Several hospitals want to steer a magnet-tipped guidewire through blood vessels by remote control, so the doctor can sit in the booth and not beside the X-ray source. I'd like us to build the full set: a magnet unit on a cart, a patient table, and a floor-standing X-ray C-arm. We'd sell about 12 a year. At the target, 100 mm above the mattress, they need 10 mT in any direction for a whole procedure. With the magnet in place they'd like X-ray views up to 30° either side of upright. When it isn't needed, staff wheel it out through a 1,200 mm door, and it has to come back to within 1 mm.

With the magnet away, it's an ordinary angiography room. The table takes a 227 kg patient, tilts 15° and rolls 10° each way, slides 800 mm lengthwise and 200 mm across, and rises at least 200 mm from a low position of 950 mm or less. All of that is driven from the booth. Lamps hang down to 2,200 mm above the floor, and the floor is cleared for 1,400 kg of equipment. No single failure may drop a patient or let the C-arm swing, and it all has to pass IEC 60601. Another team supplies the cabinet: 48 V DC, 9 kW at most for everything, and cooling water. Cables come up through floor ducts.

On money: parts and shop time should stay under €180,000 a system, with no more than €40,000 of tooling for the whole project. We're a plate, welding and machining shop with a small plastics corner. There's no budget for steel moulds, and two fitters do all the assembly.

# The design

**What the brief turns into**

Three demands matter most. The patient weighs 227 × 9.81 = 2,230 N and lies far out on a top that X-rays must pass. The magnet has to reach a point 100 mm above the mattress without blocking the beam. The C-arm must carry source and detector round both. The cart also has to leave and return, so nothing on it may be tied to the table.

**Where the magnet goes**

Coils on both sides of the patient would give the field easily, but they block the side views and the staff. A permanent magnet on a robot arm can't be switched off. I put eight coils in a ring under the chest, with an open centre for the beam. They lean 25° inward on a 30 mm steel ring yoke with a 440 mm bore. The pole shoes end about 340 mm from the target.

Each coil has 2 × 165 turns of 4 mm square copper, about 0.15 Ω. At 35 A that is 35² × 0.15 = 184 W, and at 50 A it is 375 W. All eight at peak take 3.0 kW cold. Copper 60 K warmer takes 24% more, 3.7 kW, and the cart gets 80 A × 48 V = 3.8 kW. The drives' losses come on top, so the controller must cap hot peaks. A water-cooled aluminium plate sits between the two windings of each coil, slit so that it isn't a shorted turn. The yoke stands on an aluminium arm, which keeps its flux out of the steel frame.

The head is 1,090 mm across, which the door sets. Coils, cores, seats and yoke weigh about 350 kg, so the cart has two legs with a castor at each end, rated 250 kg each.

**Getting the cart back to the same place**

Castors alone can't locate it. Two foot-operated 20 mm bolts drop into an anchored plate, one into a hole and one into a slot, 600 mm apart. The play is 0.2 mm. At the head, 610 mm away, that gives 0.1 + 0.2 / 600 × 610 = 0.3 mm either way. With 0.4 mm of play it would be 0.6 mm, and two returns could lie 1.2 mm apart.

**A table with nothing under the chest**

A column under the patient's middle would stand where the magnet goes. So the column stands toward the foot end, and the top reaches about 1.3 m beyond its frame. The top is a foam core between two 4 mm carbon skins.

The patient's weight then acts up to 0.92 m from the tilt pivot: 2,230 × 0.92 = 2.05 kN m, or at most 2.6 kN m with the top's own overhang and 20° of tilt. The tilt cylinder's lever never falls below 176 mm, so it needs at most 15 kN of its rated 20. With the roll cylinder pulling too, each 22 mm trunnion carries about 12 kN some 14 mm from its plate, which is 160 MPa in 42CrMo4. That yields at about 650 if quenched and tempered, which the drawing must still call for. Rolled 15° and fully run across, the table asks under 1 kN m of the roll cylinder's 3.2.

The lift is a 32 × 5 ball screw. About 520 kg moves, or 5.1 kN; the 750 W motor gives 7.6 kN through a 3:1 belt. The overhang loads the guides with up to 2.8 kN m. Four blocks 182 mm apart in height take 2,800 / 0.182 / 2 = 7.7 kN each, sideways, so rails and blocks sit in milled seats with shoulders.

Hand-pushed floats would be cheaper, but the operator is in the booth. At 20° the long float must hold (227 + 65) × 9.81 × sin 20° = 980 N, and its rack drive gives 1,400 N. The cross float needs about the same at 15° of roll.

**A C-arm around all this**

The C is a hollow 6061 extrusion, 140 × 90 mm, roll-bent to 835 mm radius. Its roller grooves are milled after bending, because bending alone won't hold them true, and lined with hard steel strip. Cutting the arc from plate would waste most of the plate. Eight rollers carry it; eccentric collars set their radial play and chosen shims the side play.

- Swivel and propeller each have the same drive: 750 W, 3:1 belt, 119:1 hollow reducer, 640 N m. The source alone puts 33.5 × 9.81 × 0.68 = 223 N m on the propeller, and the detector partly balances it. The swivel lifts nothing.
- Orbit needs about 510 N m by estimate, and has 1,240.
- Detector lift carries about 20 kg, 200 N, and has 340. The detector turns about its own middle with 11 N m.

Ideally the isocentre would lie at the target, 1,120 mm up. The hood's highest point would then reach about 2,220 mm, into the lamps. At 915 mm it stays at about 2,015.

**If a belt breaks**

The motors' brakes sit ahead of the belts, so a broken belt would leave the load free. A second spring brake sits on the lift screw: 8 N m against 5,100 × 0.005 / 2π = 4.1 N m. Another on the propeller reducer's input gives 12 × 119 = 1,430 N m, so the reducer's rated 980 is the limit, against the source's 223. The swivel has the same one: no weight turns it, but with a broken belt it could be pushed round. Three stop buttons in series cut drives, coils and X-rays. Standby batteries still let staff creep the table level after a power cut.

**Making twelve a year**

The tooling limit rules out moulds. Most frames are cut plate and tube, welded, then drilled or milled where they must be true. Large covers are vacuum formed in 3 or 4 mm ABS with at least 3° of draft on cheap tools. The deep-pocketed detector hood and the console housings are printed. The floor limit favours aluminium in the C and the table's sliding frame: the 20 mm table deck weighs 40 kg, and would weigh 117 in steel.

**Cables, assembly and service**

Cables enter C-arm and table through their base plates. Those of the C-arm pass the swivel's hollow reducer, the propeller's slip ring and a spring reel that lays its cable in a channel in the C's back. The table's cables loop up inside the bellows. The cart has one electrical connector and two water couplings.

The shop welds and coats the frames; the fitters build up each unit and leak-test the cart. Whether two can do twelve a year has to be worked out from their hours. On site the C-arm is anchored first, the cart is centred on its beam, the dock plate is anchored to suit, and the table is set in line. Eight of the covers snap off ball studs. The table's cladding slides up as one sleeve to bare the drives.

**Check against the brief**

- 10 mT: estimated 11 mT upright and 15 mT sideways at 35 A; to be tested. A slanted field adds both patterns in some coils, up to 35 × 10 × √(1/11² + 1/15²) = 39 A, above the steady 35. A better split of the currents must be found, or the windings rated for more.
- Views of 30° with the magnet in: missed, 20° at most, as the beam must pass the magnet's bore. The target lies 205 mm above the isocentre, so at 20° it shifts by 75 mm, nearly to the picture's edge; across the table, 5° of swivel centres it again. That shift is the price of staying under the lamps. For the hospitals to answer: will 20° do? A bore wide enough for 30° moves the coils out, and the field has at best 1 mT in hand.
- Door: met, 1,090 mm, rolled lengthwise with the castors' pedals trailing.
- Return within 1 mm: to be tested. The dock holes allow 0.3 mm either way from the middle, so two returns can lie 2 × 0.3 = 0.6 mm apart, and the bolts' own play comes on top. That leaves 0.4 mm at the head for it, or about 0.13 mm at the bolts, still to be measured. Their tapered tips find the tight holes.
- 227 kg: drives and trunnions hold it by calculation at full tilt, roll and float; the whole load path is to be tested.
- Tilt 20°, roll 15°, slides 890 and 254 mm, top 840 to 1,090 mm: met with the cart away, each axis taken alone. The controller stops some combined extremes short, and with the cart docked it also limits lowering and tilt. Every one of these axes has a motor; driving them from the booth is to be tested.
- Lamps: met, about 2,015 mm.
- Floor: 1,200 to 1,300 kg by estimate; to be weighed.
- Supply: not yet met. The 48 V fuses add up to 180 A, 8.64 kW, and the 24 V feeds to 18 A, 0.43 kW. That is 9.07 kW, just over the 9, so the cabinet must cap the total.
- Single failure: missed in part. Second brakes cover a broken belt on the table's lift, the propeller and the swivel. The lift's ball nut, the tilt and roll cylinders, both floats' rack drives, the reducers of propeller and swivel, the orbit's gearmotor and the detector's slide have no second load path. Before release, each of these needs a second hold on the load's side of its drive that catches the load unaided, within the floor's last 100 kg and the supply's 9 kW. The ball nut and the two reducers, each with two brakes behind it, may instead show the safety factor that IEC 60601-1 asks of a lone load path. The model that follows has none of these holds yet.
- IEC 60601: to be tested, once the missing holds are in.
- Cost and tooling: not costed; parts, shop hours and forming tools must be priced against the €180,000 and €40,000 before release. Formed covers, welded plate and repeated drives serve it.

One more weak spot is mine. The detector follows the C's end, which leaves the C open over the patient, but the ray meets the panel 19° out of square. Software must correct that, and no focused grid fits. Contrast with a heavy patient is therefore open; if trials show too little, the panel must be set square to the ray.

design.py (build123d, millimetres) builds the pieces and their assembly, and ends with product, the parts list, where each made piece names the folder of its shop programs. Its other words: bodies: what moves as one, the first standing still; joins: how the copies of a body hold; joints: a tree, each at 0 in the pose drawn; stops: copies that meet at the end of a range; loops: pins that close a linkage; couples: gears, screws, belts and cables; cables: drawn only; order: each copy with the way it comes from, and how far; show: about six seconds of the product at work; stands: false if it is held, hung or bolted down; mounted: what a wall, door or bench holds; slings: cloth or cord fast to two bodies; carries: the load of its use; yearly: how many are made in a year; spec: the ratings, loads, sizes and flows of such a product; drives: what moves each axis; tools: tool points with their payload; unit: two parts of one bought reducer or screw. Part 1 of 7:

FILE: design.py
"""Remote electromagnetic intervention system: magnet cart, patient table and floor-mounted X-ray C-arm."""

import math
from functools import cache

from build123d import *


def grid(xs, ys):
    return [(x, y) for x in xs for y in ys]


def polar(r, angle):
    return r * math.cos(math.radians(angle)), r * math.sin(math.radians(angle))


def circle_of(d, count, start=0):
    return [polar(d / 2, start + 360 * k / count) for k in range(count)]


def around(centres, pattern):
    return [(x + u, y + v) for x, y in centres for u, v in pattern]


def turned(points, angle, centre=(0, 0)):
    c, s = polar(1, angle)
    return [(centre[0] + x * c - y * s, centre[1] + x * s + y * c) for x, y in points]


# ---- Shop standards
PITCH = {3: 0.5, 4: 0.7, 5: 0.8, 6: 1, 8: 1.25, 10: 1.5, 12: 1.75, 16: 2}
CLEAR = {3: 3.4, 4: 4.5, 5: 5.5, 6: 6.6, 8: 9, 10: 11, 12: 13.5}
WASHER = {6: (6.4, 12, 1.6), 8: (8.4, 16, 1.6), 12: (13, 24, 2.5)}  # ISO 7089: bore, outside, thickness
DOWEL, DOWEL_L, DOWEL_TIGHT, DOWEL_SLIP, LEAD_IN, THROUGH = 8, 24, 7.97, 8.02, 0.8, 1200
DIAMOND_D, DIAMOND_LAND, DIAMOND_FLANK = 7.9, 2, 30  # head of a diamond locating pin
DIAMOND_SHANK, DIAMOND_TIGHT, DIAMOND_LEAD_IN = 6, 5.97, 0.4  # its shank, and the reamed hole on whose rim the head seats
WALL, HEAD_WALL = 3, 4  # formed covers; lid and bowl
DRAFT, SKIRT = 3, 10  # of forming tools; how far a tool runs on below the trimmed rim
SEAM_PLAY = 0.3  # a cover ends so far short of its seam
COVER_HOLE = 6.5  # for an M5 screw in a cover
STUD_BASE, CLIP_L, SIDE_POST_L, HOLDER_POST_L, TUBE_POST_L, ARM_POST_L = 5, 20, 50, 55, 30, 85  # ball studs, clips and their posts
BUSHING, CABLE_WAY, WIDE_WAY, CLINCH_D = 16, 40, 80, 6.4  # M16 x 1 panel bushings; holes for grommets and for M5 clinch nuts
LEAD_WAY, DUCT_D = 16, 70  # holes for a sensor's lead, and over a floor duct
SEAT_PLAY, SEAT_CORNER, FACING = 0.05, 8, 1  # milled seats: so much wider than what they locate; their corners; the cut that trues a reducer's face

# ---- Bought drive parts
MOTOR_SIDE, MOTOR_PILOT, MOTOR_SHAFT, MOTOR_LENGTH = 80, 70, 19, 150  # 80 mm servo flange
MOTOR_BOLTS = circle_of(90, 4, 45)
GEAR_D, GEAR_PILOT, GEAR_SHAFT, GEAR_SHOULDER, GEAR_REACH = 60, 40, 16, 12, 45  # size 60 planetary flange
GEAR_BOLTS = circle_of(52, 4, 45)
INLINE_L = 205  # of the cross float's gearmotor, behind its flange
PINION_D, PINION_W, RACK_W, RACK_H, RACK_GAP = 80, 19, 20, 30, 0.3  # module 2, 40 teeth; both are drawn smooth, to their pitch lines
GUARD_D, GUARD_H, GUARD_FOOT, GUARD_EARS = 90, 33, 12, grid((-20, 20), (-51,))  # over the long float's pinion
BELT_PITCH, BELT_W, BELT_T, SMALL_TEETH, LARGE_TEETH = 5, 15, 2.5, 24, 72  # HTD 5M
LONG_SPAN, SHORT_SPAN = 466, 163  # centres of the 1175 and 575 mm belts
PULLEY_Z, PULLEY_W, PULLEY_HUB = 38, 20, 10  # above the plate that carries the drive
BRACKET_H, BRACKET_W, BRACKET_GAP, BRACKET_FOOT, BRACKET_T = 72, 100, 116, 34, 5
BRACKET_BOLTS = grid((-32, 32), (-85, 85))
REDUCER_H, CARRIER_D, CASE_D, FLANGE_D, INPUT_D, REDUCER_BORE = 72, 170, 200, 250, 85, 62
FLANGE_Z, MOUNT_T, CASE_SEAT, FACED_D = 52, 15, CASE_D + SEAT_PLAY, FLANGE_D + 8  # the plate on the reducer's flange, its bore and its faced seat
CENTRE_TUBE_H, PULLEY_HUB_D = 145, 116
NECK_BRAKE_SIDE, NECK_BRAKE_Z, NECK_BRAKE_TOP, NECK_BRAKE_BOLTS = 185, 84, 103, circle_of(236, 4, 45)  # on the input of each reducer
LIFT_BRAKE_D, LIFT_BRAKE_Z, LIFT_BRAKE_H, LIFT_BRAKE_FLANGE, LIFT_BRAKE_BOLTS = 100, 30, 19, 5, circle_of(150, 3, 60)  # on the ball screw, above its bearing plate
SLIP_RING_D, SLIP_RING_L, STAY_L, STAY_T, STAY_AT = 100, 110, 85, 4, (-115, 0)  # behind the propeller's reducer; a stay keeps its stator from turning
CARRIER_PIN_ANGLE = 30  # of the line from the diamond pin to the round dowel
CARRIER_BOLTS, CASE_BOLTS, CARRIER_PINS = circle_of(140, 6), circle_of(226, 8, 22.5), circle_of(140, 2, CARRIER_PIN_ANGLE)
CARRIER_DOWEL, CARRIER_DIAMOND = CARRIER_PINS[:1], CARRIER_PINS[1:]
RAIL_W, RAIL_H, RAIL_PITCH, RACK_PITCH, GUIDE_H, BLOCK_W, BLOCK_L = 23, 22, 60, 100, 40, 48, 84  # size 25 profile rail
BLOCK_BOLTS, BLOCK_THREAD = grid((-17.5, 17.5), (-17.5, 17.5)), 8
LIFT_SEAT, FLOAT_SEAT = 3, 2  # depth of the seats whose shoulders locate the rails and blocks
BUFFER_D, BUFFER_H = 20, 25
AMP_L, AMP_W, AMP_H = 110, 75, 28  # servo and coil drives
AMP_BOLTS = [(-50, 0), (50, 0)]
CONTACTOR_L, CONTACTOR_W, CONTACTOR_H = 70, 50, 45  # its foot has a drive's holes
DUMP_H = 40  # a shunt regulator has the contactor's foot
BATTERY_L, BATTERY_W, BATTERY_H, BATTERY_BOLTS = 180, 110, 45, grid((-100, 100), (-50, 50))
BOARD_L, BOARD_W, BOARD_T, BOARD_LIFT = 130, 76, 1.6, 10
BOARD_BOLTS = grid((-60, 60), (-33, 33))
SUPPLY_HEADER, STOP_HEADER, DRIVE_HEADER, CONTACTOR_HEADER, SENSOR_HEADER, CART_HEADER = (-58, 0), (58, 0), (0, 32), (38, 32), (36, -32), (-38, -32)
SOCKET_D, SOCKET_THREAD, SOCKET_BOLTS, PLUG_L = 48, 42, grid((-22, 22), (-22, 22)), 80  # size 32 circular connector
STAND_H, STAND_W, STAND_T, STAND_WEB, STAND_BOLTS = 110, 70, 4, -45, grid((-70,), (-20, 20))  # bracket that holds a socket where a hand reaches its plug

# ---- Magnet cart
HEAD_X, HEAD_R, SEAM_Z, BAND_H, LID_H, LID_R = 650, 545, 790, 65, 135, 482
BOWL_Z, BOWL_R, BOWL_RIM, WINDOW_R, WINDOW_T = 600, 400, 541, 210, 3
WINDOW_OPENING = 380
LID_NOTCH_ANGLES, LID_NOTCH_W, LID_NOTCH_H = (154, 206), 36, 7  # in the rim, to lever the lid off its clips
LEG_X, LEG_Z, CART_BACK, CART_Z = 160, 205, 1155, 92
ARCH_X, ARCH_Z, ARCH_UPPER, ARCH_LOWER, HORN_X = 955, 760, 200, 240, 700
CART_Y, CART_T, SIDE_DEPTH = 455, 12, 78  # inner face and thickness of a side plate; depth of its cover
GRIP_X, GRIP_Z, GRIP_L, GRIP_W, GRIP_DEPTH, GRIP_PITCH = 1062, 648, 246, 76, 42, 140
GRIP_T, GRIP_POST_L, GRIP_HOLE = 12, 65, 22  # the bar stands on steel posts, which pass freely through the cover
SIDE_POSTS = [(260, 150), (700, 150), (1062, 260), (960, 740)]
CASTOR_XS, CASTOR_Y, CASTOR_PAD, CASTOR_WHEEL = (225, 1085), 501, 68, 65
CASTOR_BOLTS, PEDAL_L, PEDAL_W, PEDAL_Z = grid((-22, 22), (-25, 25)), 65, 80, 44
LOW_BEAM, HIGH_BEAM = (1050, 142, 180, 80, 4), (1055, 565, 160, 80, 5)  # x, z, width, height, wall
PAD_Z, PAD_T, ARM_T, YOKE_T, TONGUE_X, TONGUE_W = 605, 15, 20, 30, 1130, 500
YOKE_OD, YOKE_ID, ARM_OD = 800, 440, 780
TONGUE_BOLTS, TONGUE_PINS = grid((1010, 1085), (-215, 215)) + grid((1085,), (-70, 70)), grid((1048,), (-215, 215))
COIL_COUNT, COIL_R, COIL_LEAN, SEAT_H, SEAT_L, SEAT_W = 8, 325, 25, 42, 90, 110
COIL_ANGLES = [360 * (k + 0.5) / COIL_COUNT for k in range(COIL_COUNT)]
SEAT_BOLTS = [(15, -38), (15, 38)]
CORE_D, SHOE_D, SHOE_T, SPIGOT_D, SPIGOT_H, CORE_SINK = 90, 120, 14, 40, 5, 52
WINDING_D, WINDING_H, COOLER_T, TUBE_D, TUBE_R, TUBE_OUT, FITTING_L = 180, 82, 12, 8, 68, 90, 22
PILLAR_R, PILLAR_ANGLES, PILLAR_D, BOWL_POSTS = 370, (45, 135, 225, 315), 16, circle_of(700, 4)
PILLARS = [polar(PILLAR_R, a) for a in PILLAR_ANGLES]
LID_SWITCH_D, LID_SWITCH_H, LEAK_AT, CART_CONTACTOR, DUMP_PITCH = 20, 20, polar(300, -45), (1040, 718), 57
CART_DUMPS = around([CART_CONTACTOR], grid((-DUMP_PITCH, DUMP_PITCH), (0,)))
DOCK_Y, DOCK_REACH, DOCK_PIN, DOCK_PLAY, DOCK_W, DOCK_T, DOCK_ANCHORS = 300, 26, 20, 0.2, 60, 10, grid((0,), (-240, 0, 240))  # behind the low beam
DOCK_ARM_L, DOCK_ARM_SIDE, DOCK_ARM_WALL = 82, 70, 3  # keep the dock plate out of the rear castors' lane
DOCK_LEAD_X, DOCK_LEAD_Z = 1110, 650
COLD_L, COLD_H, COLD_T, COLD_TUBE_Z, COLD_TUBE_R = 480, 230, 12, 130, 25
COLD_AMPS, COLD_BOLTS = grid((-174, -58, 58, 174), (85, 175)), grid((-200, 0, 200), (10,))
MANIFOLD_L, MANIFOLD_W, MANIFOLD_H, MANIFOLD_Y, MANIFOLD_XS = 120, 40, 30, 350, (1020, 1090)
MANIFOLD_PORTS, MANIFOLD_BOLTS = grid((-30, 0, 30), (0,)), [(-50, 13), (50, -13)]
BULKHEAD_Y, BULKHEAD_FROM, BULKHEAD_TO, BULKHEAD_H, BULKHEAD_FOOT = 252, 1025, 1145, 250, 28  # between the water fittings and the drives
BULKHEAD_BOLTS, TAPE_X, TAPE_SIZE, TAPE_W, TAPE_T = grid((1045, 1105), (BULKHEAD_Y + 18,)), 1061, (180, 890), 14, 1.5  # the tape senses leaks on the apron's floor
APRON_Z, PANEL_T, APRON_POSTS = 470, 2, grid((-380, 380), (565,))
PANEL_BOLTS = grid((-461, 461), (500, 630, 760))
PANEL_SOCKET, PANEL_WATER, PANEL_STOP, CART_BOARD = (-320, 700), [(425, 755), (380, 710)], (-405, 750), (1050, -345)

# ---- C-arm
SWIVEL_X, ISO_X, ISO_Z, NECK_X = -125, 680, 915, -436
FLOOR_D, FLOOR_T, ANCHORS = 770, 20, circle_of(520, 6, 30)
TURN_R, TURN_HOLE, TURN_FLAT, TURN_Z, TURN_EDGE, TURN_T = 315, 132, 165, 62, 48, 2
HALF_POSTS = [polar(155, 90 + way * 12) for way in (-1, 1)]  # under each half of the turntable's cover
TURN_POSTS = HALF_POSTS + turned(HALF_POSTS, 180)
ARM_Z, ARM_TOP, ARM_NOSE, ARM_HALF, ARM_POSTS = 66, 200, 139, 180, grid((-110, -290), (-90, 90))
COLUMN_HALF, COLUMN_TOP, COLUMN_FOOT, COLUMN_DEPTH = 200, 1130, 66, 187
FRAME_HALF, FRAME_T, FRAME_TOP, FRAME_BACK, TIE_ZS = 125, 10, 1060, -846, (230, 720)
FRONT_POSTS = grid((-95, 95), (380, 700))
COLUMN_AMPS, COLUMN_BOARD, COLUMN_BATTERY = [(-770, 250 + 100 * k) for k in range(5)], (-600, 600), (-770, 550)
COLUMN_SOCKETS, COLUMN_WAY = grid((-60, 60), (195,)), (-800, 175)  # for drives and for imaging; the way of their cables
C_R, C_DEPTH, C_W, C_FROM, C_TO, C_LEAD = 835, 90, 140, 105, 248.5, 25
GROOVE_W, GROOVE_DEPTH, ORBIT_RACK_H, CHANNEL_Y, CHANNEL_W = 31, 16, 16, -36, 15
RACE_T, SIDE_RACE_T, RACK_LAND = 2, 1.5, 14  # steel strips that line the grooves; the plain land beside the rack's teeth
TOOTH_ROOM = 3  # beside and under the tips of the pinion's teeth
RACK_FROM, RACK_TO, RACK_SCREWS, PINION_AT = 135, 241, (138, 158, 178, 198, 218, 238), 196
HOLDER_IN, HOLDER_OUT, HOLDER_FROM, HOLDER_TO, HOLDER_HALF, HOLDER_NOTCH = 800, 1138, 165, 205.8, 174, 73
CHEEK_Y, CHEEK_T, HUB_T, HUB_H = 76, 15, 40, 220
CHEEK_TIE_R, CHEEK_TIE_L, CHEEK_TIE_T, CHEEK_TIE_ANGLES, CHEEK_TIE_BOLTS = 985, 190, 20, (168, 203), (-80, 0, 80)  # close hub and cheeks into a box
ROLLER_D, ROLLER_COLLAR, ROLLER_ANGLES, WIPERS = 30, 15, (170, 174, 197, 201), [polar(C_R, a) for a in (167.6, 203.4)]
ROLLERS = [polar(C_R, a) for a in ROLLER_ANGLES]
HOLDER_POSTS = [polar(890, 170), polar(1060, 171), polar(870, 201), polar(1075, 201)]
HUB_BOLTS, HUB_PINS, MOUNT_BOLTS = (-85, 0, 85), (-58, 58), grid((-18, 18), (-44, 44))
REEL_AT, REEL_D, REEL_BOLTS = polar(985, 179), 160, [(0, -30), (0, 30)]
ORBIT_RANGE = (-41, 59)
REEL_CABLE_D, REEL_EXIT_R, REEL_EXIT_AT = 14, 905, 179.5  # the reel's cable, and where it leaves the reel
CABLE_CLAMP_AT, CABLE_CLAMP_L, CABLE_CLAMP_W, CABLE_CLAMP_T = C_TO - 0.8, 46, 15, 6  # holds that cable at the C's end, which never enters the holder
CABLE_CLAMP_BOLTS, CLAMP_TONGUE_PLAY, CABLE_SQUEEZE = grid((-15, 15), (0,)), 0.5, 1.5  # its tongue presses the cable onto the channel's floor
TUBE_HALF, TUBE_X, TUBE_Z, TANK_D, KEEL_W, RIB_T = 125, 585, 235, 180, 110, 12
COLLIMATOR_W, FANS, FAN_D, FOIL_AT = 100, (535, 635), 80, (590, 333)
TUBE_INLETS, TUBE_OUTLETS = grid(range(495, 676, 12), (230,)), grid(range(460, 605, 12), (139,))  # in the far cover
TUBE_OUTLINE = [(355, 92, 22), (715, 92, 60), (780, 140, 60), (803, 335, 26), (728, 362, 40), (650, 398, 90), (505, 404, 120), (390, 362, 200), (135, 336, 22), (355, 202, 20)]
KEEL_BOLTS, TUBE_POSTS = grid((470, 580, 690), (128,)), [(420, 135), (640, 130), (407, 305)]
DETECTOR_TILT, DETECTOR_U, DETECTOR_L, DETECTOR_B = C_FROM - 90, 165, 300, 330
DETECTOR_FACE, DETECTOR_SEAM, DETECTOR_TOP, COLLAR_D = 485, 535, 590, 220
DETECTOR_BOLTS, GUARD_BOLTS, DETECTOR_KEYS = grid((-115, 115), (-130, 130)), grid((-115, 115), (-100, 100)), (95, 60, -25, -60)
DETECTOR_DRAFT, DETECTOR_PLATE_T, DETECTOR_RANGE = 8, 8, (-107, 58)
BEAM_LEAN = math.degrees(math.atan2(DETECTOR_U, DETECTOR_FACE)) - DETECTOR_TILT  # the central ray runs through the isocentre to the middle of the detector
FOCUS_X = ISO_X - (ISO_Z - TUBE_Z) * math.tan(math.radians(BEAM_LEAN))
HOOD_HALF, HOOD_FOOT, HOOD_TOP, RECESS_HALF = 90, 655, 1030, 73
END_T, SLIDE_U, SLIDE_T, SLIDE_HALF, SLIDE_FOOT, SPINE_T = 12, 50, 46, 43, 677, 6
END_BOLTS, SLIDE_BOLTS, HOOD_BOLTS = grid((-58, 58), (-25, 25)), grid((740, 960), (-25, 25)), grid((80,), (-25, 25))
TURNER_D, TURNER_BOLTS, OUTPUT_BOLTS = 110, circle_of(96, 4, 45), circle_of(56, 6)

# ---- Patient table
TOP_Z, PAD_THICK, SKIN_T, BOARD_THICK, CARRIER_T = 1020, 20, 4, 32, 12
TOP_STEPS = [(-15, 128), (288, 208), (588, 305)]  # x and half width from there on
TOP_END = 2480
TABLE_X, SHELL_L, SHELL_W, SHELL_CROWN, SHELL_CORNER, TIER_T, TIER_TOP = 1690, 524, 460, 30, 30, 4, 436
UPPER_WAVE = [(-232, 186), (-130, 173), (25, 127), (130, 132), (232, 140)]
LOWER_WAVE = [(-232, 130), (-160, 111), (-70, 86), (30, 94), (232, 85)]
BAND_Z, PLEATS, PLEAT_DEPTH = 318, 15, 22
CLAD_GAP, SLEEVE_D = 3, 8  # the cladding stands so far off base and saddle, on the sleeves of its screws
BASE_T, TABLE_ANCHORS, BASE_BOLTS, BASE_SOCKET = 20, grid((-200,), (-60, 60)) + grid((215,), (-140, 140)), (-110, 110), (150, -165)
MAST_FRONT, MAST_BACK, MAST_TOP, MAST_T, LIFT_RAIL_X, LIFT_BLOCK_ZS = -240, -70, 565, 15, -150, (339, 521)
MAST_WEB_X, WEB_SHIM, WEB_BOLT_ZS, FOOT_BOLT_XS, FOOT_SPOT, FOOT_SINK = -235, 1, range(40, 541, 100), range(-195, -82, 28), 15, 9  # the mast is bolted
CART_SENSORS, SENSOR_BOLTS, SENSOR_D, SENSOR_H = grid((-100, 100), (112,)), grid((0,), (-19, 19)), 20, 25  # on the mast's web, level with the cart's low beam
TABLE_BATTERY = (190, 0)
MAST_AMPS = [(-152, 70), (-152, 152), (-152, 234)]
CARRIAGE_Y, CARRIAGE_T, FLOOR_Z, SHELF_T, LIFT_RAIL_Z, LIFT_RAIL_L = 82, 15, 280, 20, 485, 516
LIFT_SCREW_X, LIFT_SCREW_D, LIFT_JOURNAL, LIFT_STUB, LIFT_LEAD, LIFT_SCREW_TOP, THRUST_H, THRUST_SINK = 35, 32, 25, 17, 5, 440, 28, 7
LIFT_SPACER, LIFT_PLATE_T, BEARING_SIDE, BELT_WELL = 25, 12, 170, 140  # the lift's pulleys hang free under their plates, over a well that lets the belt by
BEARING_FEET, MOTOR_FEET = grid((-67, 67), (-67, 67)), grid((-30, 30), (-65, 65))
THRUST_BOLTS, NUT_BOLTS, NUT_SEAT = circle_of(58, 4, 45), circle_of(65, 4, 45), 52
LIFT_RANGE, CROSS_RANGE, LONG_RANGE = (-180, 70), (-127, 127), (-80, 810)
PIVOT_Z, CROSS_L, CROSS_H, LUG_T, TRUNNION_D, BUSH_D, BUSH_FLANGE = 760, 160, 50, 15, 22, 25, 1.5
TRUNNION_BOLTS, LUG_BOLTS, RELIEF_D, RELIEF_W = circle_of(42, 3, 90), (-42, 0, 42), 19, 3
CYLINDERS, CLEVIS_H, CLEVIS_GAP, CLEVIS_EAR, EYE_BALL, EYE_PIN = [(190, 0), (0, -160)], 76, 45, 15, 44, 20
CLEVIS_BOLTS, CIRCLIP_D, CIRCLIP_T = grid((-38, 38), (-22, 22)), 19, 1.2  # DIN 471 groove
SADDLE_T, DECK_T, CROSS_BLOCKS, CROSS_MOTOR = 20, 20, grid((-232, 232), (-42.5, 42.5)), (-143, 10)
# Two wings on the saddle and a belly plate under the frame lap over each other all through the cross float, and leave no gap that takes a finger
WING_L, WING_FROM, WING_TO, WING_T, WING_BOLTS = 536, 90, 344, 4, grid((-170, 170), (110, 180))
BELLY_T, BELLY_POST_L, BELLY_OPENING = 4, 25, (518, 426)
BELLY_POSTS = grid((1320, 1540, 1760, 1980), (-250, 250)) + grid((1320, 1980), (0,))
DECK_FROM, DECK_TO, DECK_HALF, SIDE_T, END_PLATE_T = 1280, 2495, 308, 15, 10
SIDE_TOP, SIDE_LOW, SIDE_STEP_X = 973, 795, 1985
FOOT_END_TOP, SAFETY_EDGE_H, CARRIER_FROM, CARRIER_TO, CARRIER_HALF = 900, 17, 1372, 2475, 203
HEAD_COVER_TO, HEAD_COVER_T, HEAD_POST_L, HEAD_POSTS, HEAD_END_YS = 1420, 4, 40, grid((1300, 1400), (-260, 260)), (-240, -80, 80, 240)  # close the frame up to the top
LONG_BLOCKS, LONG_MOTOR, LONG_RAIL_X, LONG_RAIL_L, CROSS_RAIL_L = grid((1425, 1621), (-150, 150)), (2190, -20), 1888, 1170, 423
LONG_RACK_X, LONG_RACK_L, CROSS_RACK_L = 1825, 910, 290
BOARD_SCREWS, BOARD_SINK, BOARD_SPOT = grid(range(1410, 2451, 130), (-192, 192)), 7, 14  # beside the rails
BAR_H, BAR_T, BAR_GAP, BAR_BOLTS = 28.6, 9.5, 8, (1300, 1700, 2080, 2470)  # accessory rail, 1 1/8 x 3/8 inch
POD_X, POD_Z, POD_END, POD_R, POD_T, POD_FLANGE = 2002, 600, 2293, 275, 3, 32
POD_BOLTS = grid((2090, 2260), (-286, 286))  # under the top
NICHE_HALF, NICHE_TOP, NICHE_L, NICHE_LEAN = 240, 820, 223, 20  # in the pod's front: takes the column's bellows at full tilt
CONSOLE_X, KEY_L, TOUCH_L, CONSOLE_REACH, CONSOLE_TOP, CONSOLE_FLOOR, CONSOLE_SLOPE = 1440, 226, 294, 193, 988, 915, 20
JOYSTICKS, KEYPAD, READOUT, SCREEN, CONSOLE_STOP = [(58, -22), (110, -22)], (175, -90, 80, 140), (85, -125, 70, 50), (150, -78, 140, 125), (262, -22)
KEY_BOARD, KEY_BOARD_L, KEY_BOARD_W, KEY_BOARD_BOLTS = (103, -85), 110, 56, grid((-50, 50), (-23, 23))
KEY_HEADERS = {"stick 1": (-32, 22), "stick 2": (-10, 22), "stop": (10, 22), "rescue": (26, 22), "keypad": (20, -22), "readout": (-28, -22), "screen": (38, 0), "table": (48, 0)}
CONSOLE_RESCUE, LEVEL_SWITCH = (-90, 940), (215, -135)  # on the touch console's foot end, and on its floor
CONSOLE_WAY, PLUG_WAY, FRAME_SLOT, CONSOLE_LINK = (185, 923), (32, 12), (32, 20), (80, 940)  # cable ways; the first is a slot through housing and frame that passes the plugs
CLAMP_X, CLAMP_L, CLAMP_Z, CLAMP_PINS = 1335, 90, 880, [(10, 896), (40, 896), (55, 916)]


# ---- Places. A plate is drawn in x and y and rises along its own z.
def facing(way, x=0, y=0, z=0):
    """The frame of a face that looks along an axis, with its sketch upright."""
    across, normal = {"-y": ((1, 0, 0), (0, -1, 0)), "+y": ((-1, 0, 0), (0, 1, 0)), "+x": ((0, 1, 0), (1, 0, 0)),
                      "-x": ((0, -1, 0), (-1, 0, 0)), "+z": ((1, 0, 0), (0, 0, 1)), "-z": ((1, 0, 0), (0, 0, -1))}[way]
    return Location(Plane((x, y, z), x_dir=across, z_dir=normal))


def spots(place, points, z=0, flip=False):
    return [place * Pos(x, y, z) * Rot(180 * flip, 0, 0) for x, y in points]


def flipped(points):
    return [(-x, y) for x, y in points]


def along(length, pitch=RAIL_PITCH):
    """Hole centres of a rail or rack, even about its middle."""
    count = int((length - 30) // pitch) + 1
    return [(pitch * (k - (count - 1) / 2), 0) for k in range(count)]


# ---- Features
LOW, HIGH = (Align.CENTER, Align.CENTER, Align.MIN), (Align.CENTER, Align.CENTER, Align.MAX)


def holes(points, d, face=Location(), depth=None):
    """Holes square to a face; right through if they have no depth."""
    with Locations(*spots(face, points)):
        if depth:
            Cylinder(d / 2, depth, align=HIGH, mode=Mode.SUBTRACT)
        else:
            Hole(d / 2, THROUGH)


def tapped(points, size, face, depth):
    """Blind threads, drilled three pitches deeper."""
    holes(points, size, face, depth)
    holes(points, round(size - PITCH[size] + 0.001, 1), face, depth + 3 * PITCH[size])


def countersunk(points, size, face):
    holes(points, CLEAR[size], face)
    with Locations(*spots(face, points)):
        Cone(size / 2, 1.14 * size, 0.64 * size, align=HIGH, mode=Mode.SUBTRACT)


def lead_in(points, d, face, width=LEAD_IN):
    """Chamfers the mouth of a fitted bore."""
    with Locations(*spots(face, points)):
        Cone(d / 2 - width, d / 2 + width, 2 * width, align=HIGH, mode=Mode.SUBTRACT)


def slots(points, length, width, face, depth, turn=0):
    with BuildSketch(face) as sketch, Locations(*points):
        SlotOverall(length, width, rotation=turn)
    extrude(sketch.sketch, -depth, mode=Mode.SUBTRACT)


def guide_seats(centres, size, z0, z1):
    """Milled flat for a rail or a block; the shoulders take its side load."""
    with BuildSketch(Plane.XY.offset(z0)) as sketch, Locations(*centres):
        RectangleRounded(*size, SEAT_CORNER)
    extrude(sketch.sketch, z1 - z0, mode=Mode.SUBTRACT)


def spigot(d, root, tip):
    """A pilot or shaft end with its lead-in."""
    add(revolved((0, root), (d / 2, root), (d / 2, tip - math.copysign(LEAD_IN, tip - root)), (d / 2 - LEAD_IN, tip), (0, tip)))


def block(x0, x1, y0, y1, z0, z1, mode=Mode.ADD):
    with Locations(((x0 + x1) / 2, (y0 + y1) / 2, (z0 + z1) / 2)):
        Box(abs(x1 - x0), abs(y1 - y0), abs(z1 - z0), mode=mode)


def disc(d, z0, z1, at=(0, 0), mode=Mode.ADD):
    with Locations((*at, (z0 + z1) / 2)):
        Cylinder(d / 2, abs(z1 - z0), mode=mode)


def outline(*corners):
    """A sketch through corners (x, y) or (x, y, radius)."""
    points = [c[:2] for c in corners]
    anticlockwise = sum(a[0] * b[1] - a[1] * b[0] for a, b in zip(points, points[1:] + points[:1])) > 0
    with BuildSketch() as sketch:
        Polygon(*(points if anticlockwise else points[::-1]), align=None)
        for x, y, r in (c for c in corners if len(c) > 2 and c[2]):
            fillet(sketch.vertices().sort_by_distance((x, y, 0))[0], r)
    return sketch.sketch


def sector(inner, outer, start, end, corner=0):
    with BuildSketch() as sketch:
        Circle(outer)
        Circle(inner, mode=Mode.SUBTRACT)
        add(outline((0, 0), *(polar(2 * outer, start + (end - start) * k / 3) for k in range(4))), mode=Mode.INTERSECT)
        if corner:
            fillet(sketch.vertices(), corner)
    return sketch.sketch


def grown(sketch, amount):
    if not amount:
        return sketch
    with BuildSketch() as bigger:
        add(sketch)
        offset(amount=amount)
    return bigger.sketch


def revolved(*corners):
    """A body of revolution about z from its half section (radius, z)."""
    with BuildPart() as body:
        revolve(Plane.XZ * outline(*corners), Axis.Z)
    return body.part


def tray(rim, depth, edge, inset, draft=DRAFT):
    """The body of a formed cover, inset from its outer face: it narrows from the rim up to a flat top with rounded edges."""
    lean = math.radians(draft)
    with BuildPart() as body:
        extrude(Pos(0, 0, -SKIRT) * grown(rim, SKIRT * math.tan(lean) - inset / math.cos(lean)), SKIRT + depth - inset, taper=draft)
        if edge:
            fillet(body.edges().group_by(Axis.Z)[-1], edge - inset)
    return body.part


def formed(body, wall=WALL):
    """The sheet that lies on a tool, trimmed at its rim."""
    add(body(0))
    add(body(wall), mode=Mode.SUBTRACT)
    split(bisect_by=Plane.XY.offset(SEAM_PLAY))


def mirrored(piece, about=Plane.YZ):
    with BuildPart() as other:
        add(piece)
        mirror(about=about, mode=Mode.REPLACE)
    return other.part


# ======== Covers of the magnet cart
def lid_body(inset):
    """A round nose that runs straight back over the columns; the origin is the head's axis at the seam."""
    lean, back = math.tan(math.radians(DRAFT)), CART_BACK - HEAD_X
    with BuildSketch() as half:
        side = [(HEAD_R + 40 * lean, -40, 0), (HEAD_R - BAND_H * lean, BAND_H, 16), (LID_R, LID_H, 70)]
        add(grown(outline(*side, *[(-r, z, c) for r, z, c in side[::-1]]), -inset))
        add(outline((0, -SKIRT), (600, -SKIRT), (600, 200), (0, 200)), mode=Mode.INTERSECT)
    with BuildPart() as body:
        revolve(Plane.YZ * half.sketch, Axis.Z, 180)
        extrude(body.faces().filter_by(Axis.X), 600, dir=(1, 0, 0))
        split(bisect_by=Plane((back - inset, 0, 0), z_dir=(-1, 0, -lean)))
        fillet([e for e in body.faces().sort_by(Axis.X)[-1].edges() if e.center().Z > 0], 12 - inset)
        rim, top = WINDOW_R + 4 + inset / 8, LID_H - inset
        add(revolved((0, top - WINDOW_T), (rim, top - WINDOW_T, 20 + inset), (rim + 12, top, 30 - inset), (rim + 25, top), (rim + 25, top + 5), (0, top + 5)), mode=Mode.SUBTRACT)
    return body.part


def lid_notches():
    plan = outline(*[(HEAD_R + x, y * LID_NOTCH_W / 2, 10) for x, y in ((-25, -1), (25, -1), (25, 1), (-25, 1))])
    return [(Rot(0, 0, angle) * plan, LID_NOTCH_H) for angle in LID_NOTCH_ANGLES]


def make_lid():
    with BuildPart() as lid:
        formed(lid_body, HEAD_WALL)
        for plan, depth in lid_notches():
            extrude(plan, depth, mode=Mode.SUBTRACT)
        disc(WINDOW_OPENING, LID_H - 20, LID_H, mode=Mode.SUBTRACT)  # opening for the X-ray beam
    return lid.part


def make_window():
    with BuildPart() as window:
        disc(2 * WINDOW_R, 0, WINDOW_T)
    return window.part


def bowl_radius(z):
    return BOWL_R + (z - BOWL_Z) * (BOWL_RIM - BOWL_R) / (SEAM_Z - BOWL_Z)


def bowl_body(inset):
    """Upside down, with its rim on z = 0."""
    depth, rim = SEAM_Z - BOWL_Z, bowl_radius(SEAM_Z + 40)
    with BuildSketch() as half:
        add(grown(outline((rim, -40), (BOWL_R, depth, 40), (-BOWL_R, depth, 40), (-rim, -40)), -inset))
        add(outline((0, -SKIRT), (600, -SKIRT), (600, 300), (0, 300)), mode=Mode.INTERSECT)
    with BuildPart() as body:
        revolve(Plane.XZ * half.sketch, Axis.Z)
    return body.part


def bowl_offcut():
    """Seen from above: what lies behind the line on which the bowl meets the arch and the apron."""
    line = [(HORN_X - 3 - HEAD_X, BOWL_RIM + 15)]
    for x in (HORN_X - 3, 755, 795, 825):
        z = ARCH_Z - ARCH_UPPER + math.sqrt(ARCH_UPPER**2 - max(x - ARCH_X + ARCH_UPPER, 0) ** 2)
        line.append((x - HEAD_X, round(math.sqrt(bowl_radius(z - 8) ** 2 - (x - HEAD_X) ** 2))))
    line += [(840 - HEAD_X, CART_Y - 2), (ARCH_X - 1 - HEAD_X, CART_Y - 2)]
    half = [(600, line[0][1], 0), *[(x, y, 10) for x, y in line]]
    return outline(*half, *[(x, -y, r) for x, y, r in half[::-1]])


def make_bowl():
    with BuildPart() as bowl:
        formed(bowl_body, HEAD_WALL)
        extrude(bowl_offcut(), 300, both=True, mode=Mode.SUBTRACT)
        holes(BOWL_POSTS[1:], COVER_HOLE)
    return bowl.part


def cart_side():
    """Leg, column and the horn that runs into the bowl; it goes on above the seam and below the leg."""
    low, high = CART_Z - 60, SEAM_Z + 70
    return outline((LEG_X, low, 25), (CART_BACK, low, 25), (CART_BACK, high, 25), (HORN_X, high, 25), (HORN_X, ARCH_Z, 25),
                   (ARCH_X, ARCH_Z, ARCH_UPPER), (ARCH_X, LEG_Z, ARCH_LOWER), (LEG_X, LEG_Z, 35))


def side_cover_body(inset):
    with BuildPart() as pocket:
        with BuildSketch(Plane.XY.offset(SIDE_DEPTH + 8)), Locations((GRIP_X, GRIP_Z)):
            SlotOverall(GRIP_L + 4 + 2 * inset, GRIP_W + 4 + 2 * inset, rotation=90)
        extrude(amount=-(GRIP_DEPTH + 8 + inset), taper=8)
        fillet(pocket.edges().group_by(Axis.Z)[0], 5 + inset)
    with BuildPart() as body:
        add(tray(cart_side(), SIDE_DEPTH, 18, inset))
        add(pocket.part, mode=Mode.SUBTRACT)
        fillet(body.faces().sort_by(Axis.Z)[-1].inner_wires()[0].edges(), 6 - inset)
    return body.part


GRIP_BOLTS = grid((GRIP_X,), (GRIP_Z - GRIP_PITCH / 2, GRIP_Z + GRIP_PITCH / 2))


@cache
def make_near_side_cover():
    with BuildPart() as cover:
        formed(side_cover_body)
        block(0, 1300, CART_Z, SEAM_Z - SEAM_PLAY, 0, 100, Mode.INTERSECT)
        holes(GRIP_BOLTS, GRIP_HOLE)
    return cover.part


def make_far_side_cover():
    return mirrored(make_near_side_cover())


def make_grip():
    with BuildPart() as grip:
        with BuildSketch():
            SlotOverall(GRIP_PITCH + 40, 30)
        extrude(amount=GRIP_T)
        countersunk(grid((-GRIP_PITCH / 2, GRIP_PITCH / 2), (0,)), 10, facing("+z", z=GRIP_T))
    return grip.part


def make_apron():
    """Closes the front and the underside of the drive bay; drawn across the cart, its front on z = 0."""
    half, low, reach = CART_Y - 1, APRON_Z, CART_BACK - ARCH_X - 1
    with BuildPart() as apron:
        section = outline((0, SEAM_Z - 2), (0, low, 12 + PANEL_T), (reach, low), (reach, low + PANEL_T), (PANEL_T, low + PANEL_T, 12), (PANEL_T, SEAM_Z - 2))
        extrude(Plane(x_dir=(0, 0, -1), z_dir=(1, 0, 0), origin=(0, 0, 0)) * section, half, both=True)
        edge = [(round(math.sqrt(bowl_radius(z) ** 2 - (ARCH_X - HEAD_X) ** 2)) - 8, z) for z in (PAD_Z + 2, SEAM_Z)]
        extrude(outline((*edge[0], 5), edge[1], *flipped(edge[1:]), (-edge[0][0], edge[0][1], 5)), 5, both=True, mode=Mode.SUBTRACT)
        holes(APRON_POSTS, COVER_HOLE, depth=5)
    return apron.part


def make_back_panel():
    with BuildPart() as panel:
        half = CART_Y + CART_T + 3
        extrude(outline((-half, APRON_Z, 4), (half, APRON_Z, 4), (half, SEAM_Z - 1, 4), (-half, SEAM_Z - 1, 4)), PANEL_T)
        holes(PANEL_BOLTS, CLEAR[5])
        holes([PANEL_SOCKET], SOCKET_D + 0.5)
        holes(around([PANEL_SOCKET], SOCKET_BOLTS), CLEAR[4])
        holes([*PANEL_WATER, PANEL_STOP], BUSHING + 0.5)
        with BuildSketch(), Locations(*grid(range(-180, 181, 30), (545,))):
            SlotOverall(70, 5, rotation=90)
        extrude(amount=PANEL_T, mode=Mode.SUBTRACT)
    return panel.part


# ======== Covers of the C-arm
def turntable_profile():
    """Inside of the spun cover, from its flat top (z = 0) out to the rim."""
    return [(0, 0, 0), (TURN_FLAT, 0, 100), (TURN_R - TURN_T, TURN_Z - TURN_EDGE, 12), (TURN_R - TURN_T, TURN_Z - TURN_T - FLOOR_T, 0)]


def make_turntable_cover():
    """One of two halves, which slide out sideways from under the arm and bare the anchors."""
    with BuildPart() as cover:
        inside = turntable_profile()
        (r0, z0, _), (r1, z1, _) = inside[-2:]
        side = [*inside[1:-1], (2 * r1 - r0, 2 * z1 - z0, 0)]
        room = outline(*side, *[(-r, z, c) for r, z, c in side[::-1]])
        with BuildSketch(Plane.XZ):
            add(grown(room, TURN_T))
            add(room, mode=Mode.SUBTRACT)
            add(outline((TURN_HOLE, -10), (400, -10), (400, z1), (TURN_HOLE, z1)), mode=Mode.INTERSECT)
        revolve(axis=Axis.Z)
        split(bisect_by=Plane.ZX.offset(SEAM_PLAY))
        holes(HALF_POSTS, COVER_HOLE)
    return cover.part


FRONT_X = NECK_X - FLANGE_Z  # front face of the column's frame


def arm_outline(nose, half, at, back, corner=0):
    """A round nose on the swivel axis whose flanks widen to half at x = at."""
    slope = math.acos(nose / math.hypot(at, half))
    turn = math.atan2(half, at) - slope
    touch = polar(nose, math.degrees(turn))
    end = half + (at - back) / math.tan(turn) if corner else half
    with BuildSketch() as sketch:
        Circle(nose)
        flank = [touch, (back, end, corner)] if corner else [touch, (at, half), (back, half)]
        add(outline(*flank, *[(c[0], -c[1], *c[2:]) for c in flank[::-1]]))
    return sketch.sketch


def arm_cover_body(inset):
    return tray(arm_outline(ARM_NOSE, ARM_HALF, FRONT_X - SWIVEL_X, FRONT_X - SWIVEL_X - 60, 30), ARM_TOP - ARM_Z, 14, inset)


def make_arm_cover():
    with BuildPart() as cover:
        formed(arm_cover_body)
        block(FRONT_X + WALL + 1 - SWIVEL_X, 200, -300, 300, 0, 200, Mode.INTERSECT)
    return cover.part


def column_cover_body(inset):
    low = COLUMN_FOOT - 90
    return tray(outline((-COLUMN_HALF, low, 50), (COLUMN_HALF, low, 50), (COLUMN_HALF, COLUMN_TOP, 60), (-COLUMN_HALF, COLUMN_TOP, 60)), COLUMN_DEPTH, 30, inset)


def column_cover():
    formed(column_cover_body)
    block(-300, 300, COLUMN_FOOT, 1300, 0, 300, Mode.INTERSECT)


def front_notch():
    return outline(*[(x, y, 10) for x, y in ((-ARM_HALF, COLUMN_FOOT - 20), (ARM_HALF, COLUMN_FOOT - 20), (154, ARM_TOP - 12), (-154, ARM_TOP - 12))])


@cache
def make_near_column_front():
    """One of two halves, which come off sideways round the neck."""
    with BuildPart() as cover:
        column_cover()
        holes([(0, ISO_Z)], FLANGE_D + 6)
        extrude(front_notch(), 300, mode=Mode.SUBTRACT)
        holes(FRONT_POSTS, COVER_HOLE)
        split(bisect_by=Plane.YZ.offset(-SEAM_PLAY), keep=Keep.BOTTOM)
    return cover.part


def make_far_column_front():
    return mirrored(make_near_column_front())


BACK_POSTS, BACK_VENTS, COLUMN_STOP, COLUMN_RESCUE = grid((-95, 95), TIE_ZS), grid(range(-100, 101, 25), (380, 900)), (0, 1020), (70, 1020)


def make_column_back():
    with BuildPart() as cover:
        column_cover()
        holes(BACK_POSTS, COVER_HOLE)
        holes([COLUMN_STOP, COLUMN_RESCUE], BUSHING + 0.5)
        with BuildSketch(), Locations(*BACK_VENTS):
            SlotOverall(110, 6, rotation=90)
        extrude(amount=300, mode=Mode.SUBTRACT)
    return cover.part


def holder_cover_body(inset):
    """About the isocentre."""
    return tray(sector(HOLDER_IN, HOLDER_OUT, HOLDER_FROM, HOLDER_TO, 20), HOLDER_HALF, 8, inset)


NECK_NOTCH = CASE_D / 2 + 3


def holder_notches():
    """Plan and depth of the notches for the C and for the neck."""
    return [(sector(HOLDER_IN - 20, C_R + C_DEPTH / 2 + 3, HOLDER_FROM - 2, HOLDER_TO + 2, 10), HOLDER_NOTCH),
            (outline(*[(x - HOLDER_OUT, y, 10) for x, y in ((-20, -NECK_NOTCH), (40, -NECK_NOTCH), (40, NECK_NOTCH), (-20, NECK_NOTCH))]), NECK_NOTCH)]


@cache
def make_near_holder_cover():
    with BuildPart() as cover:
        formed(holder_cover_body)
        for plan, depth in holder_notches():
            extrude(plan, depth, mode=Mode.SUBTRACT)
    return cover.part


def make_far_holder_cover():
    return mirrored(make_near_holder_cover())

def tube_cover_body(inset):
    """Half of the X-ray tube's housing: a flat flank with a raised panel, and a nose that tapers along the C."""
    flank = grown(outline((60, -40), (900, -40), (900, TUBE_HALF), (365, TUBE_HALF, 150), (60, 15)), -inset)
    panel = outline((425, 180, 25), (700, 172, 40), (735, 300, 25), (560, 305, 80), (425, 265, 25))
    with BuildPart() as body:
        add(tray(outline(*TUBE_OUTLINE), TUBE_HALF + 5, 0, inset))
        extrude(Plane.XZ * flank, 600, both=True, mode=Mode.INTERSECT)
        fillet([e for e in body.edges() if e.bounding_box().min.Z > 10 and len([f for f in body.faces() if f.normal_at().Z > 0.8 and e in f.edges()]) == 1], 12 - inset)
        extrude(Pos(0, 0, TUBE_HALF - inset - 1) * grown(panel, 1.7 - 0.27 * inset), 9, taper=60)
    return body.part


def tube_notches():
    """Where the C comes in."""
    return [(outline((328, 60, 10), (400, 60, 10), (400, 236, 10), (328, 236, 10)), HOLDER_NOTCH)]


@cache
def make_near_tube_cover():
    with BuildPart() as cover:
        formed(tube_cover_body)
        for plan, depth in tube_notches():
            extrude(plan, depth, mode=Mode.SUBTRACT)
    return cover.part


def make_far_tube_cover():
    """The source's fans draw through the raised panel, and the air leaves below it."""
    with BuildPart() as cover:
        add(mirrored(make_near_tube_cover()))
        for points, length in ((TUBE_INLETS, 64), (TUBE_OUTLETS, 42)):
            slots(flipped(points), length, 5, facing("+z", z=TUBE_HALF + 10), 20, 90)
    return cover.part


def hood_outline():
    with BuildSketch() as sketch:
        with BuildLine():
            Polyline((248, 712), (244, HOOD_FOOT), (45, HOOD_FOOT))
            ThreePointArc((45, HOOD_FOOT), (-12, 850), (58, HOOD_TOP))
            Line((58, HOOD_TOP), (128, HOOD_TOP))
            ThreePointArc((128, HOOD_TOP), (160, 845), (248, 712))
        make_face()
        fillet(sketch.vertices().group_by(Axis.Y)[-1], 8)
    return sketch.sketch


def make_hood():
    """Covers the detector's slide; its two round cheeks flank the end of the C."""
    inner = HOOD_HALF - WALL
    with BuildPart() as hood:
        extrude(hood_outline(), HOOD_HALF, both=True)
        chamfer([e for f in hood.faces().filter_by(Axis.Z) for e in f.edges() if e.center().Y > HOOD_FOOT + 1], 1.5)
        with BuildSketch():
            add(grown(hood_outline(), -WALL))
            add(outline((SLIDE_U, HOOD_FOOT - 1), (240, HOOD_FOOT - 1), (240, 700), (SLIDE_U, 700)))
            add(outline((SLIDE_U + WALL, 600), (300, 600), (300, 1100), (SLIDE_U + WALL, 1100)), mode=Mode.INTERSECT)
        extrude(amount=inner, both=True, mode=Mode.SUBTRACT)
        block(-30, SLIDE_U, HOOD_FOOT, HOOD_TOP, -RECESS_HALF, RECESS_HALF, Mode.SUBTRACT)
        block(SLIDE_U - 1, SLIDE_U + 20, HOOD_FOOT, HOOD_TOP - WALL, -SLIDE_HALF - 1, RECESS_HALF - 5, Mode.SUBTRACT)
        with Locations(*[(185, 712, z) for z in (-HOOD_HALF, HOOD_HALF)]):
            Box(110, 3, 2, mode=Mode.SUBTRACT)  # styling line
        holes(flipped(HOOD_BOLTS), CLEAR[5], facing("+y", y=HOOD_TOP), 10)
    return hood.part


def detector_plan(more=0):
    with BuildSketch() as sketch:
        RectangleRounded(DETECTOR_L + more, DETECTOR_B + more, 18)
    return sketch.sketch


def detector_cover_body(inset):
    """With the round collar that hides the turning drive."""
    with BuildSketch() as collar:
        Circle(COLLAR_D / 2 + 3)
    with BuildPart() as body:
        add(tray(detector_plan(4), DETECTOR_TOP - DETECTOR_SEAM, 8, inset, DETECTOR_DRAFT))
        add(tray(collar.sketch, HOOD_FOOT - 3 - DETECTOR_SEAM, 14, inset))
        fillet(body.faces().filter_by(Axis.Z).sort_by(Axis.Z)[-2].inner_wires()[0].edges(), 5 + inset)
    return body.part


def make_detector_cover():
    with BuildPart() as cover:
        formed(detector_cover_body)
        holes([(0, 0)], TURNER_D + 6)
    return cover.part


def guard_body(inset):
    return tray(detector_plan(10), DETECTOR_SEAM - DETECTOR_FACE, 8, inset, DETECTOR_DRAFT)


def make_detector_guard():
    with BuildPart() as guard:
        formed(guard_body)
        holes(GUARD_BOLTS, COVER_HOLE)
    return guard.part


# ======== Outside of the table
def top_plan():
    (x0, w0), (x1, w1), (x2, w2) = TOP_STEPS
    side = [(x0, w0, 10), (x1, w0, 10), (x1, w1, 10), (x2, w1, 10), (x2, w2, 10), (TOP_END, w2, 10)]
    return outline(*side, *[(x, -y, r) for x, y, r in side[::-1]])


def core_plan():
    """The top is a sandwich: a frame round a foam core, between two carbon-fibre skins. X-rays pass the core."""
    (x0, w0), (x1, w1), (x2, w2) = [(x + 30, w - 30) for x, w in TOP_STEPS]
    side = [(x0, w0), (x1, w0), (x1, w1), (x2, w1), (x2, w2), (1200, w2), (1200, 170), (TOP_END - 30, 170)]
    return outline(*[(x, y, 12) for x, y in side], *[(x, -y, 12) for x, y in side[::-1]])


def make_table_board():
    with BuildPart() as board:
        extrude(top_plan(), BOARD_THICK)
        extrude(grown(core_plan(), 0.5), BOARD_THICK, mode=Mode.SUBTRACT)
        holes(BOARD_SCREWS, CLEAR[6])
        holes(BOARD_SCREWS, BOARD_SPOT, facing("+z", z=BOARD_THICK), BOARD_SINK)
    return board.part


def make_board_core():
    with BuildPart() as core:
        extrude(core_plan(), BOARD_THICK)
    return core.part


def make_skin(hole):
    with BuildPart() as skin:
        extrude(top_plan(), SKIN_T)
        holes(BOARD_SCREWS, hole)
    return skin.part


def make_mattress():
    with BuildPart() as mattress:
        extrude(top_plan(), PAD_THICK)
    return mattress.part


def column_plan(more=0):
    """Flat ends, crowned flanks and round corners, with a short flat between corner and crown."""
    crown = (SHELL_L**2 / 4 + SHELL_CROWN**2) / (2 * SHELL_CROWN)
    lean = math.asin((SHELL_L / 2 - SHELL_CORNER - 20) / crown)
    peak = SHELL_W / 2 + crown / math.cos(lean) - crown
    edge = peak - SHELL_L / 2 * math.tan(lean)
    half = [(SHELL_L / 2, edge, SHELL_CORNER), (0, peak, crown), (-SHELL_L / 2, edge, SHELL_CORNER)]
    return grown(outline(*half, *[(-x, -y, r) for x, y, r in half]), more)


def tier(number, edge, top):
    """One ring of the column's cladding, hot bent, with its seam at the foot end; each laps over the one below."""
    with BuildSketch() as side:
        with BuildLine():
            Spline(*edge, tangents=[(1, 0), (1, 0)]) if len(edge) > 2 else Line(*edge)
            Polyline(edge[-1], (SHELL_L, edge[-1][1]), (SHELL_L, top), (-SHELL_L, top), (-SHELL_L, edge[0][1]), edge[0])
        make_face()
    with BuildPart() as ring:
        extrude(column_plan(CLAD_GAP + (number + 1) * TIER_T), top)
        extrude(column_plan(CLAD_GAP + number * TIER_T), top, mode=Mode.SUBTRACT)
        extrude(Plane.XZ * side.sketch, SHELL_W, both=True, mode=Mode.INTERSECT)
        block(0, SHELL_L, -0.25, 0.25, 0, top, Mode.SUBTRACT)
        if not number:
            holes(grid(BASE_BOLTS, (BASE_T / 2,)), SLEEVE_D + 0.5, facing("+x"))
            holes(CART_SENSORS, SENSOR_D + 4, facing("+x"), SHELL_L)
    return ring.part


def make_plinth():
    return tier(0, [(-280, 1), (280, 1)], 170)


def make_lower_tier():
    return tier(1, LOWER_WAVE, 220)


def make_upper_tier():
    return tier(2, UPPER_WAVE, BAND_Z + 30)


def make_top_band():
    return tier(3, [(-280, BAND_Z), (280, BAND_Z)], TIER_TOP)


BOARD_Z = TOP_Z - PAD_THICK - SKIN_T - BOARD_THICK
CARRIER_Z = BOARD_Z - SKIN_T - CARRIER_T
DECK_TOP = CARRIER_Z - GUIDE_H + 2 * FLOAT_SEAT
DECK_Z = DECK_TOP - DECK_T
SADDLE_Z = DECK_Z - GUIDE_H + 2 * FLOAT_SEAT - SADDLE_T
SIDE_HIGH, HEAD_END_TOP = DECK_Z - BELLY_POST_L - BELLY_T, DECK_TOP + HEAD_POST_L  # the sides end flush with the belly plate


def make_bellows():
    """Pleated sleeve; its foot lies on the cladding and its collar grips the saddle."""
    step, skin = (SADDLE_Z - TIER_TOP - 3) / (2 * PLEATS), 2.5
    folds = [(PLEAT_DEPTH * (1 - k % 2), 3 + k * step) for k in range(2 * PLEATS)] + [(0, SADDLE_Z - TIER_TOP), (0, SADDLE_Z + SADDLE_T - 2 - TIER_TOP)]
    with BuildPart() as bellows:
        for more, foot, mode in ((skin, PLEAT_DEPTH + skin, Mode.ADD), (0, CLAD_GAP + 3 * TIER_T, Mode.SUBTRACT)):
            first = [(foot, 0)] if more else [(foot, 0), (foot, 2)]
            loft([Pos(0, 0, z) * column_plan(out) for out, z in first + [(out + more, z) for out, z in folds]], ruled=True, mode=mode)
    return bellows.part


def side_outline():
    x0, x1 = DECK_FROM - END_PLATE_T, DECK_TO + END_PLATE_T
    return outline((x0, SIDE_HIGH, 5), (SIDE_STEP_X, SIDE_HIGH, 5), (SIDE_STEP_X, SIDE_LOW, 5), (x1, SIDE_LOW, 8), (x1, SIDE_TOP, 5), (x0, SIDE_TOP, 5))


BAR_Z, SIDE_Y = SIDE_TOP - BAR_H / 2, DECK_HALF + SIDE_T


def make_frame_side():
    with BuildPart() as side:
        extrude(side_outline(), SIDE_T)
        holes(grid(BAR_BOLTS, (BAR_Z,)), 6)
        slots([(CONSOLE_X + CONSOLE_WAY[0], CONSOLE_WAY[1])], *FRAME_SLOT, facing("+z", z=SIDE_T), SIDE_T)  # cable way
    return side.part


def bar_section():
    half = [(BAR_H / 2 - 1, 0), (BAR_H / 2, 1), (BAR_H / 2, BAR_T - 1), (BAR_H / 2 - 1, BAR_T)]
    return half + flipped(half[::-1])


def make_side_rail():
    with BuildPart() as bar:
        extrude(Plane.YZ.offset(DECK_FROM - END_PLATE_T) * outline(*bar_section()), DECK_TO - DECK_FROM + 2 * END_PLATE_T)
        countersunk(grid(BAR_BOLTS, (0,)), 6, facing("+z", z=BAR_T))
    return bar.part


POD_HALF, POD_RIBS = DECK_HALF - POD_T - 1, [POD_Z + 60 + 55 * k for k in range(3)]


def rib_section():
    return [(0, -20), (0, 20), (-12, 8), (-12, -8)]


POD_TOP = DECK_Z - 2 * POD_T - 1  # where the sides' flanges begin


@cache
def make_near_pod_side():
    """The quarter-round pod covers the long float's motor, and hangs by the flanges of its sides."""
    t, teeth = POD_T, [(POD_X + x, z + rise) for z in POD_RIBS[::-1] for x, rise in rib_section()[1:] + rib_section()[:1]]
    flange = outline((POD_TOP - 5, 0), (DECK_Z - t, 0, t + 1), (DECK_Z - t, -POD_FLANGE), (DECK_Z, -POD_FLANGE), (DECK_Z, t, 2 * t + 1), (POD_TOP - 5, t))
    with BuildPart() as side:
        extrude(outline((POD_X, POD_Z), (POD_END, POD_Z, POD_R), (POD_END, POD_TOP - 5), (POD_X, POD_TOP - 5), *teeth), t)
        extrude(Plane.YZ.offset(POD_X) * flange, POD_END - POD_X)
        holes([(-x, y - POD_HALF) for x, y in POD_BOLTS if y > 0], CLINCH_D, facing("+y", y=DECK_Z), t)
    return side.part


def make_far_pod_side():
    return mirrored(make_near_pod_side())


POD_CENTRE = (POD_END - POD_R, POD_Z + POD_R)
NICHE_FOOT = (POD_X + polar(NICHE_L, NICHE_LEAN)[1], NICHE_TOP - polar(NICHE_L, NICHE_LEAN)[0])


def pod_angle(x):
    """Where the wrap's curve passes x."""
    return 360 - math.degrees(math.acos((x - POD_CENTRE[0]) / POD_R))


def make_pod_wrap():
    with BuildPart() as wrap:
        extrude(Pos(*POD_CENTRE) * sector(POD_R - POD_T, POD_R, pod_angle(POD_X + POD_T), 360), POD_HALF, both=True)
        block(POD_END - POD_T, POD_END, POD_CENTRE[1], POD_TOP, -POD_HALF, POD_HALF)
        extrude(Pos(*POD_CENTRE) * sector(POD_R - 10, POD_R + 10, 260, pod_angle(NICHE_FOOT[0] + 1)), NICHE_HALF, both=True, mode=Mode.SUBTRACT)
    return wrap.part


def make_pod_front():
    with BuildPart() as front:
        half = [(POD_HALF, POD_TOP), (POD_HALF, POD_Z), (NICHE_HALF, POD_Z), (NICHE_HALF, NICHE_TOP)]
        extrude(outline(*half, *flipped(half[::-1])), POD_T)
    return front.part


def make_pod_niche():
    """Hangs from the top of the niche."""
    with BuildPart() as niche:
        block(-NICHE_HALF, NICHE_HALF, -NICHE_L, -1.2, 0, POD_T)
    return niche.part
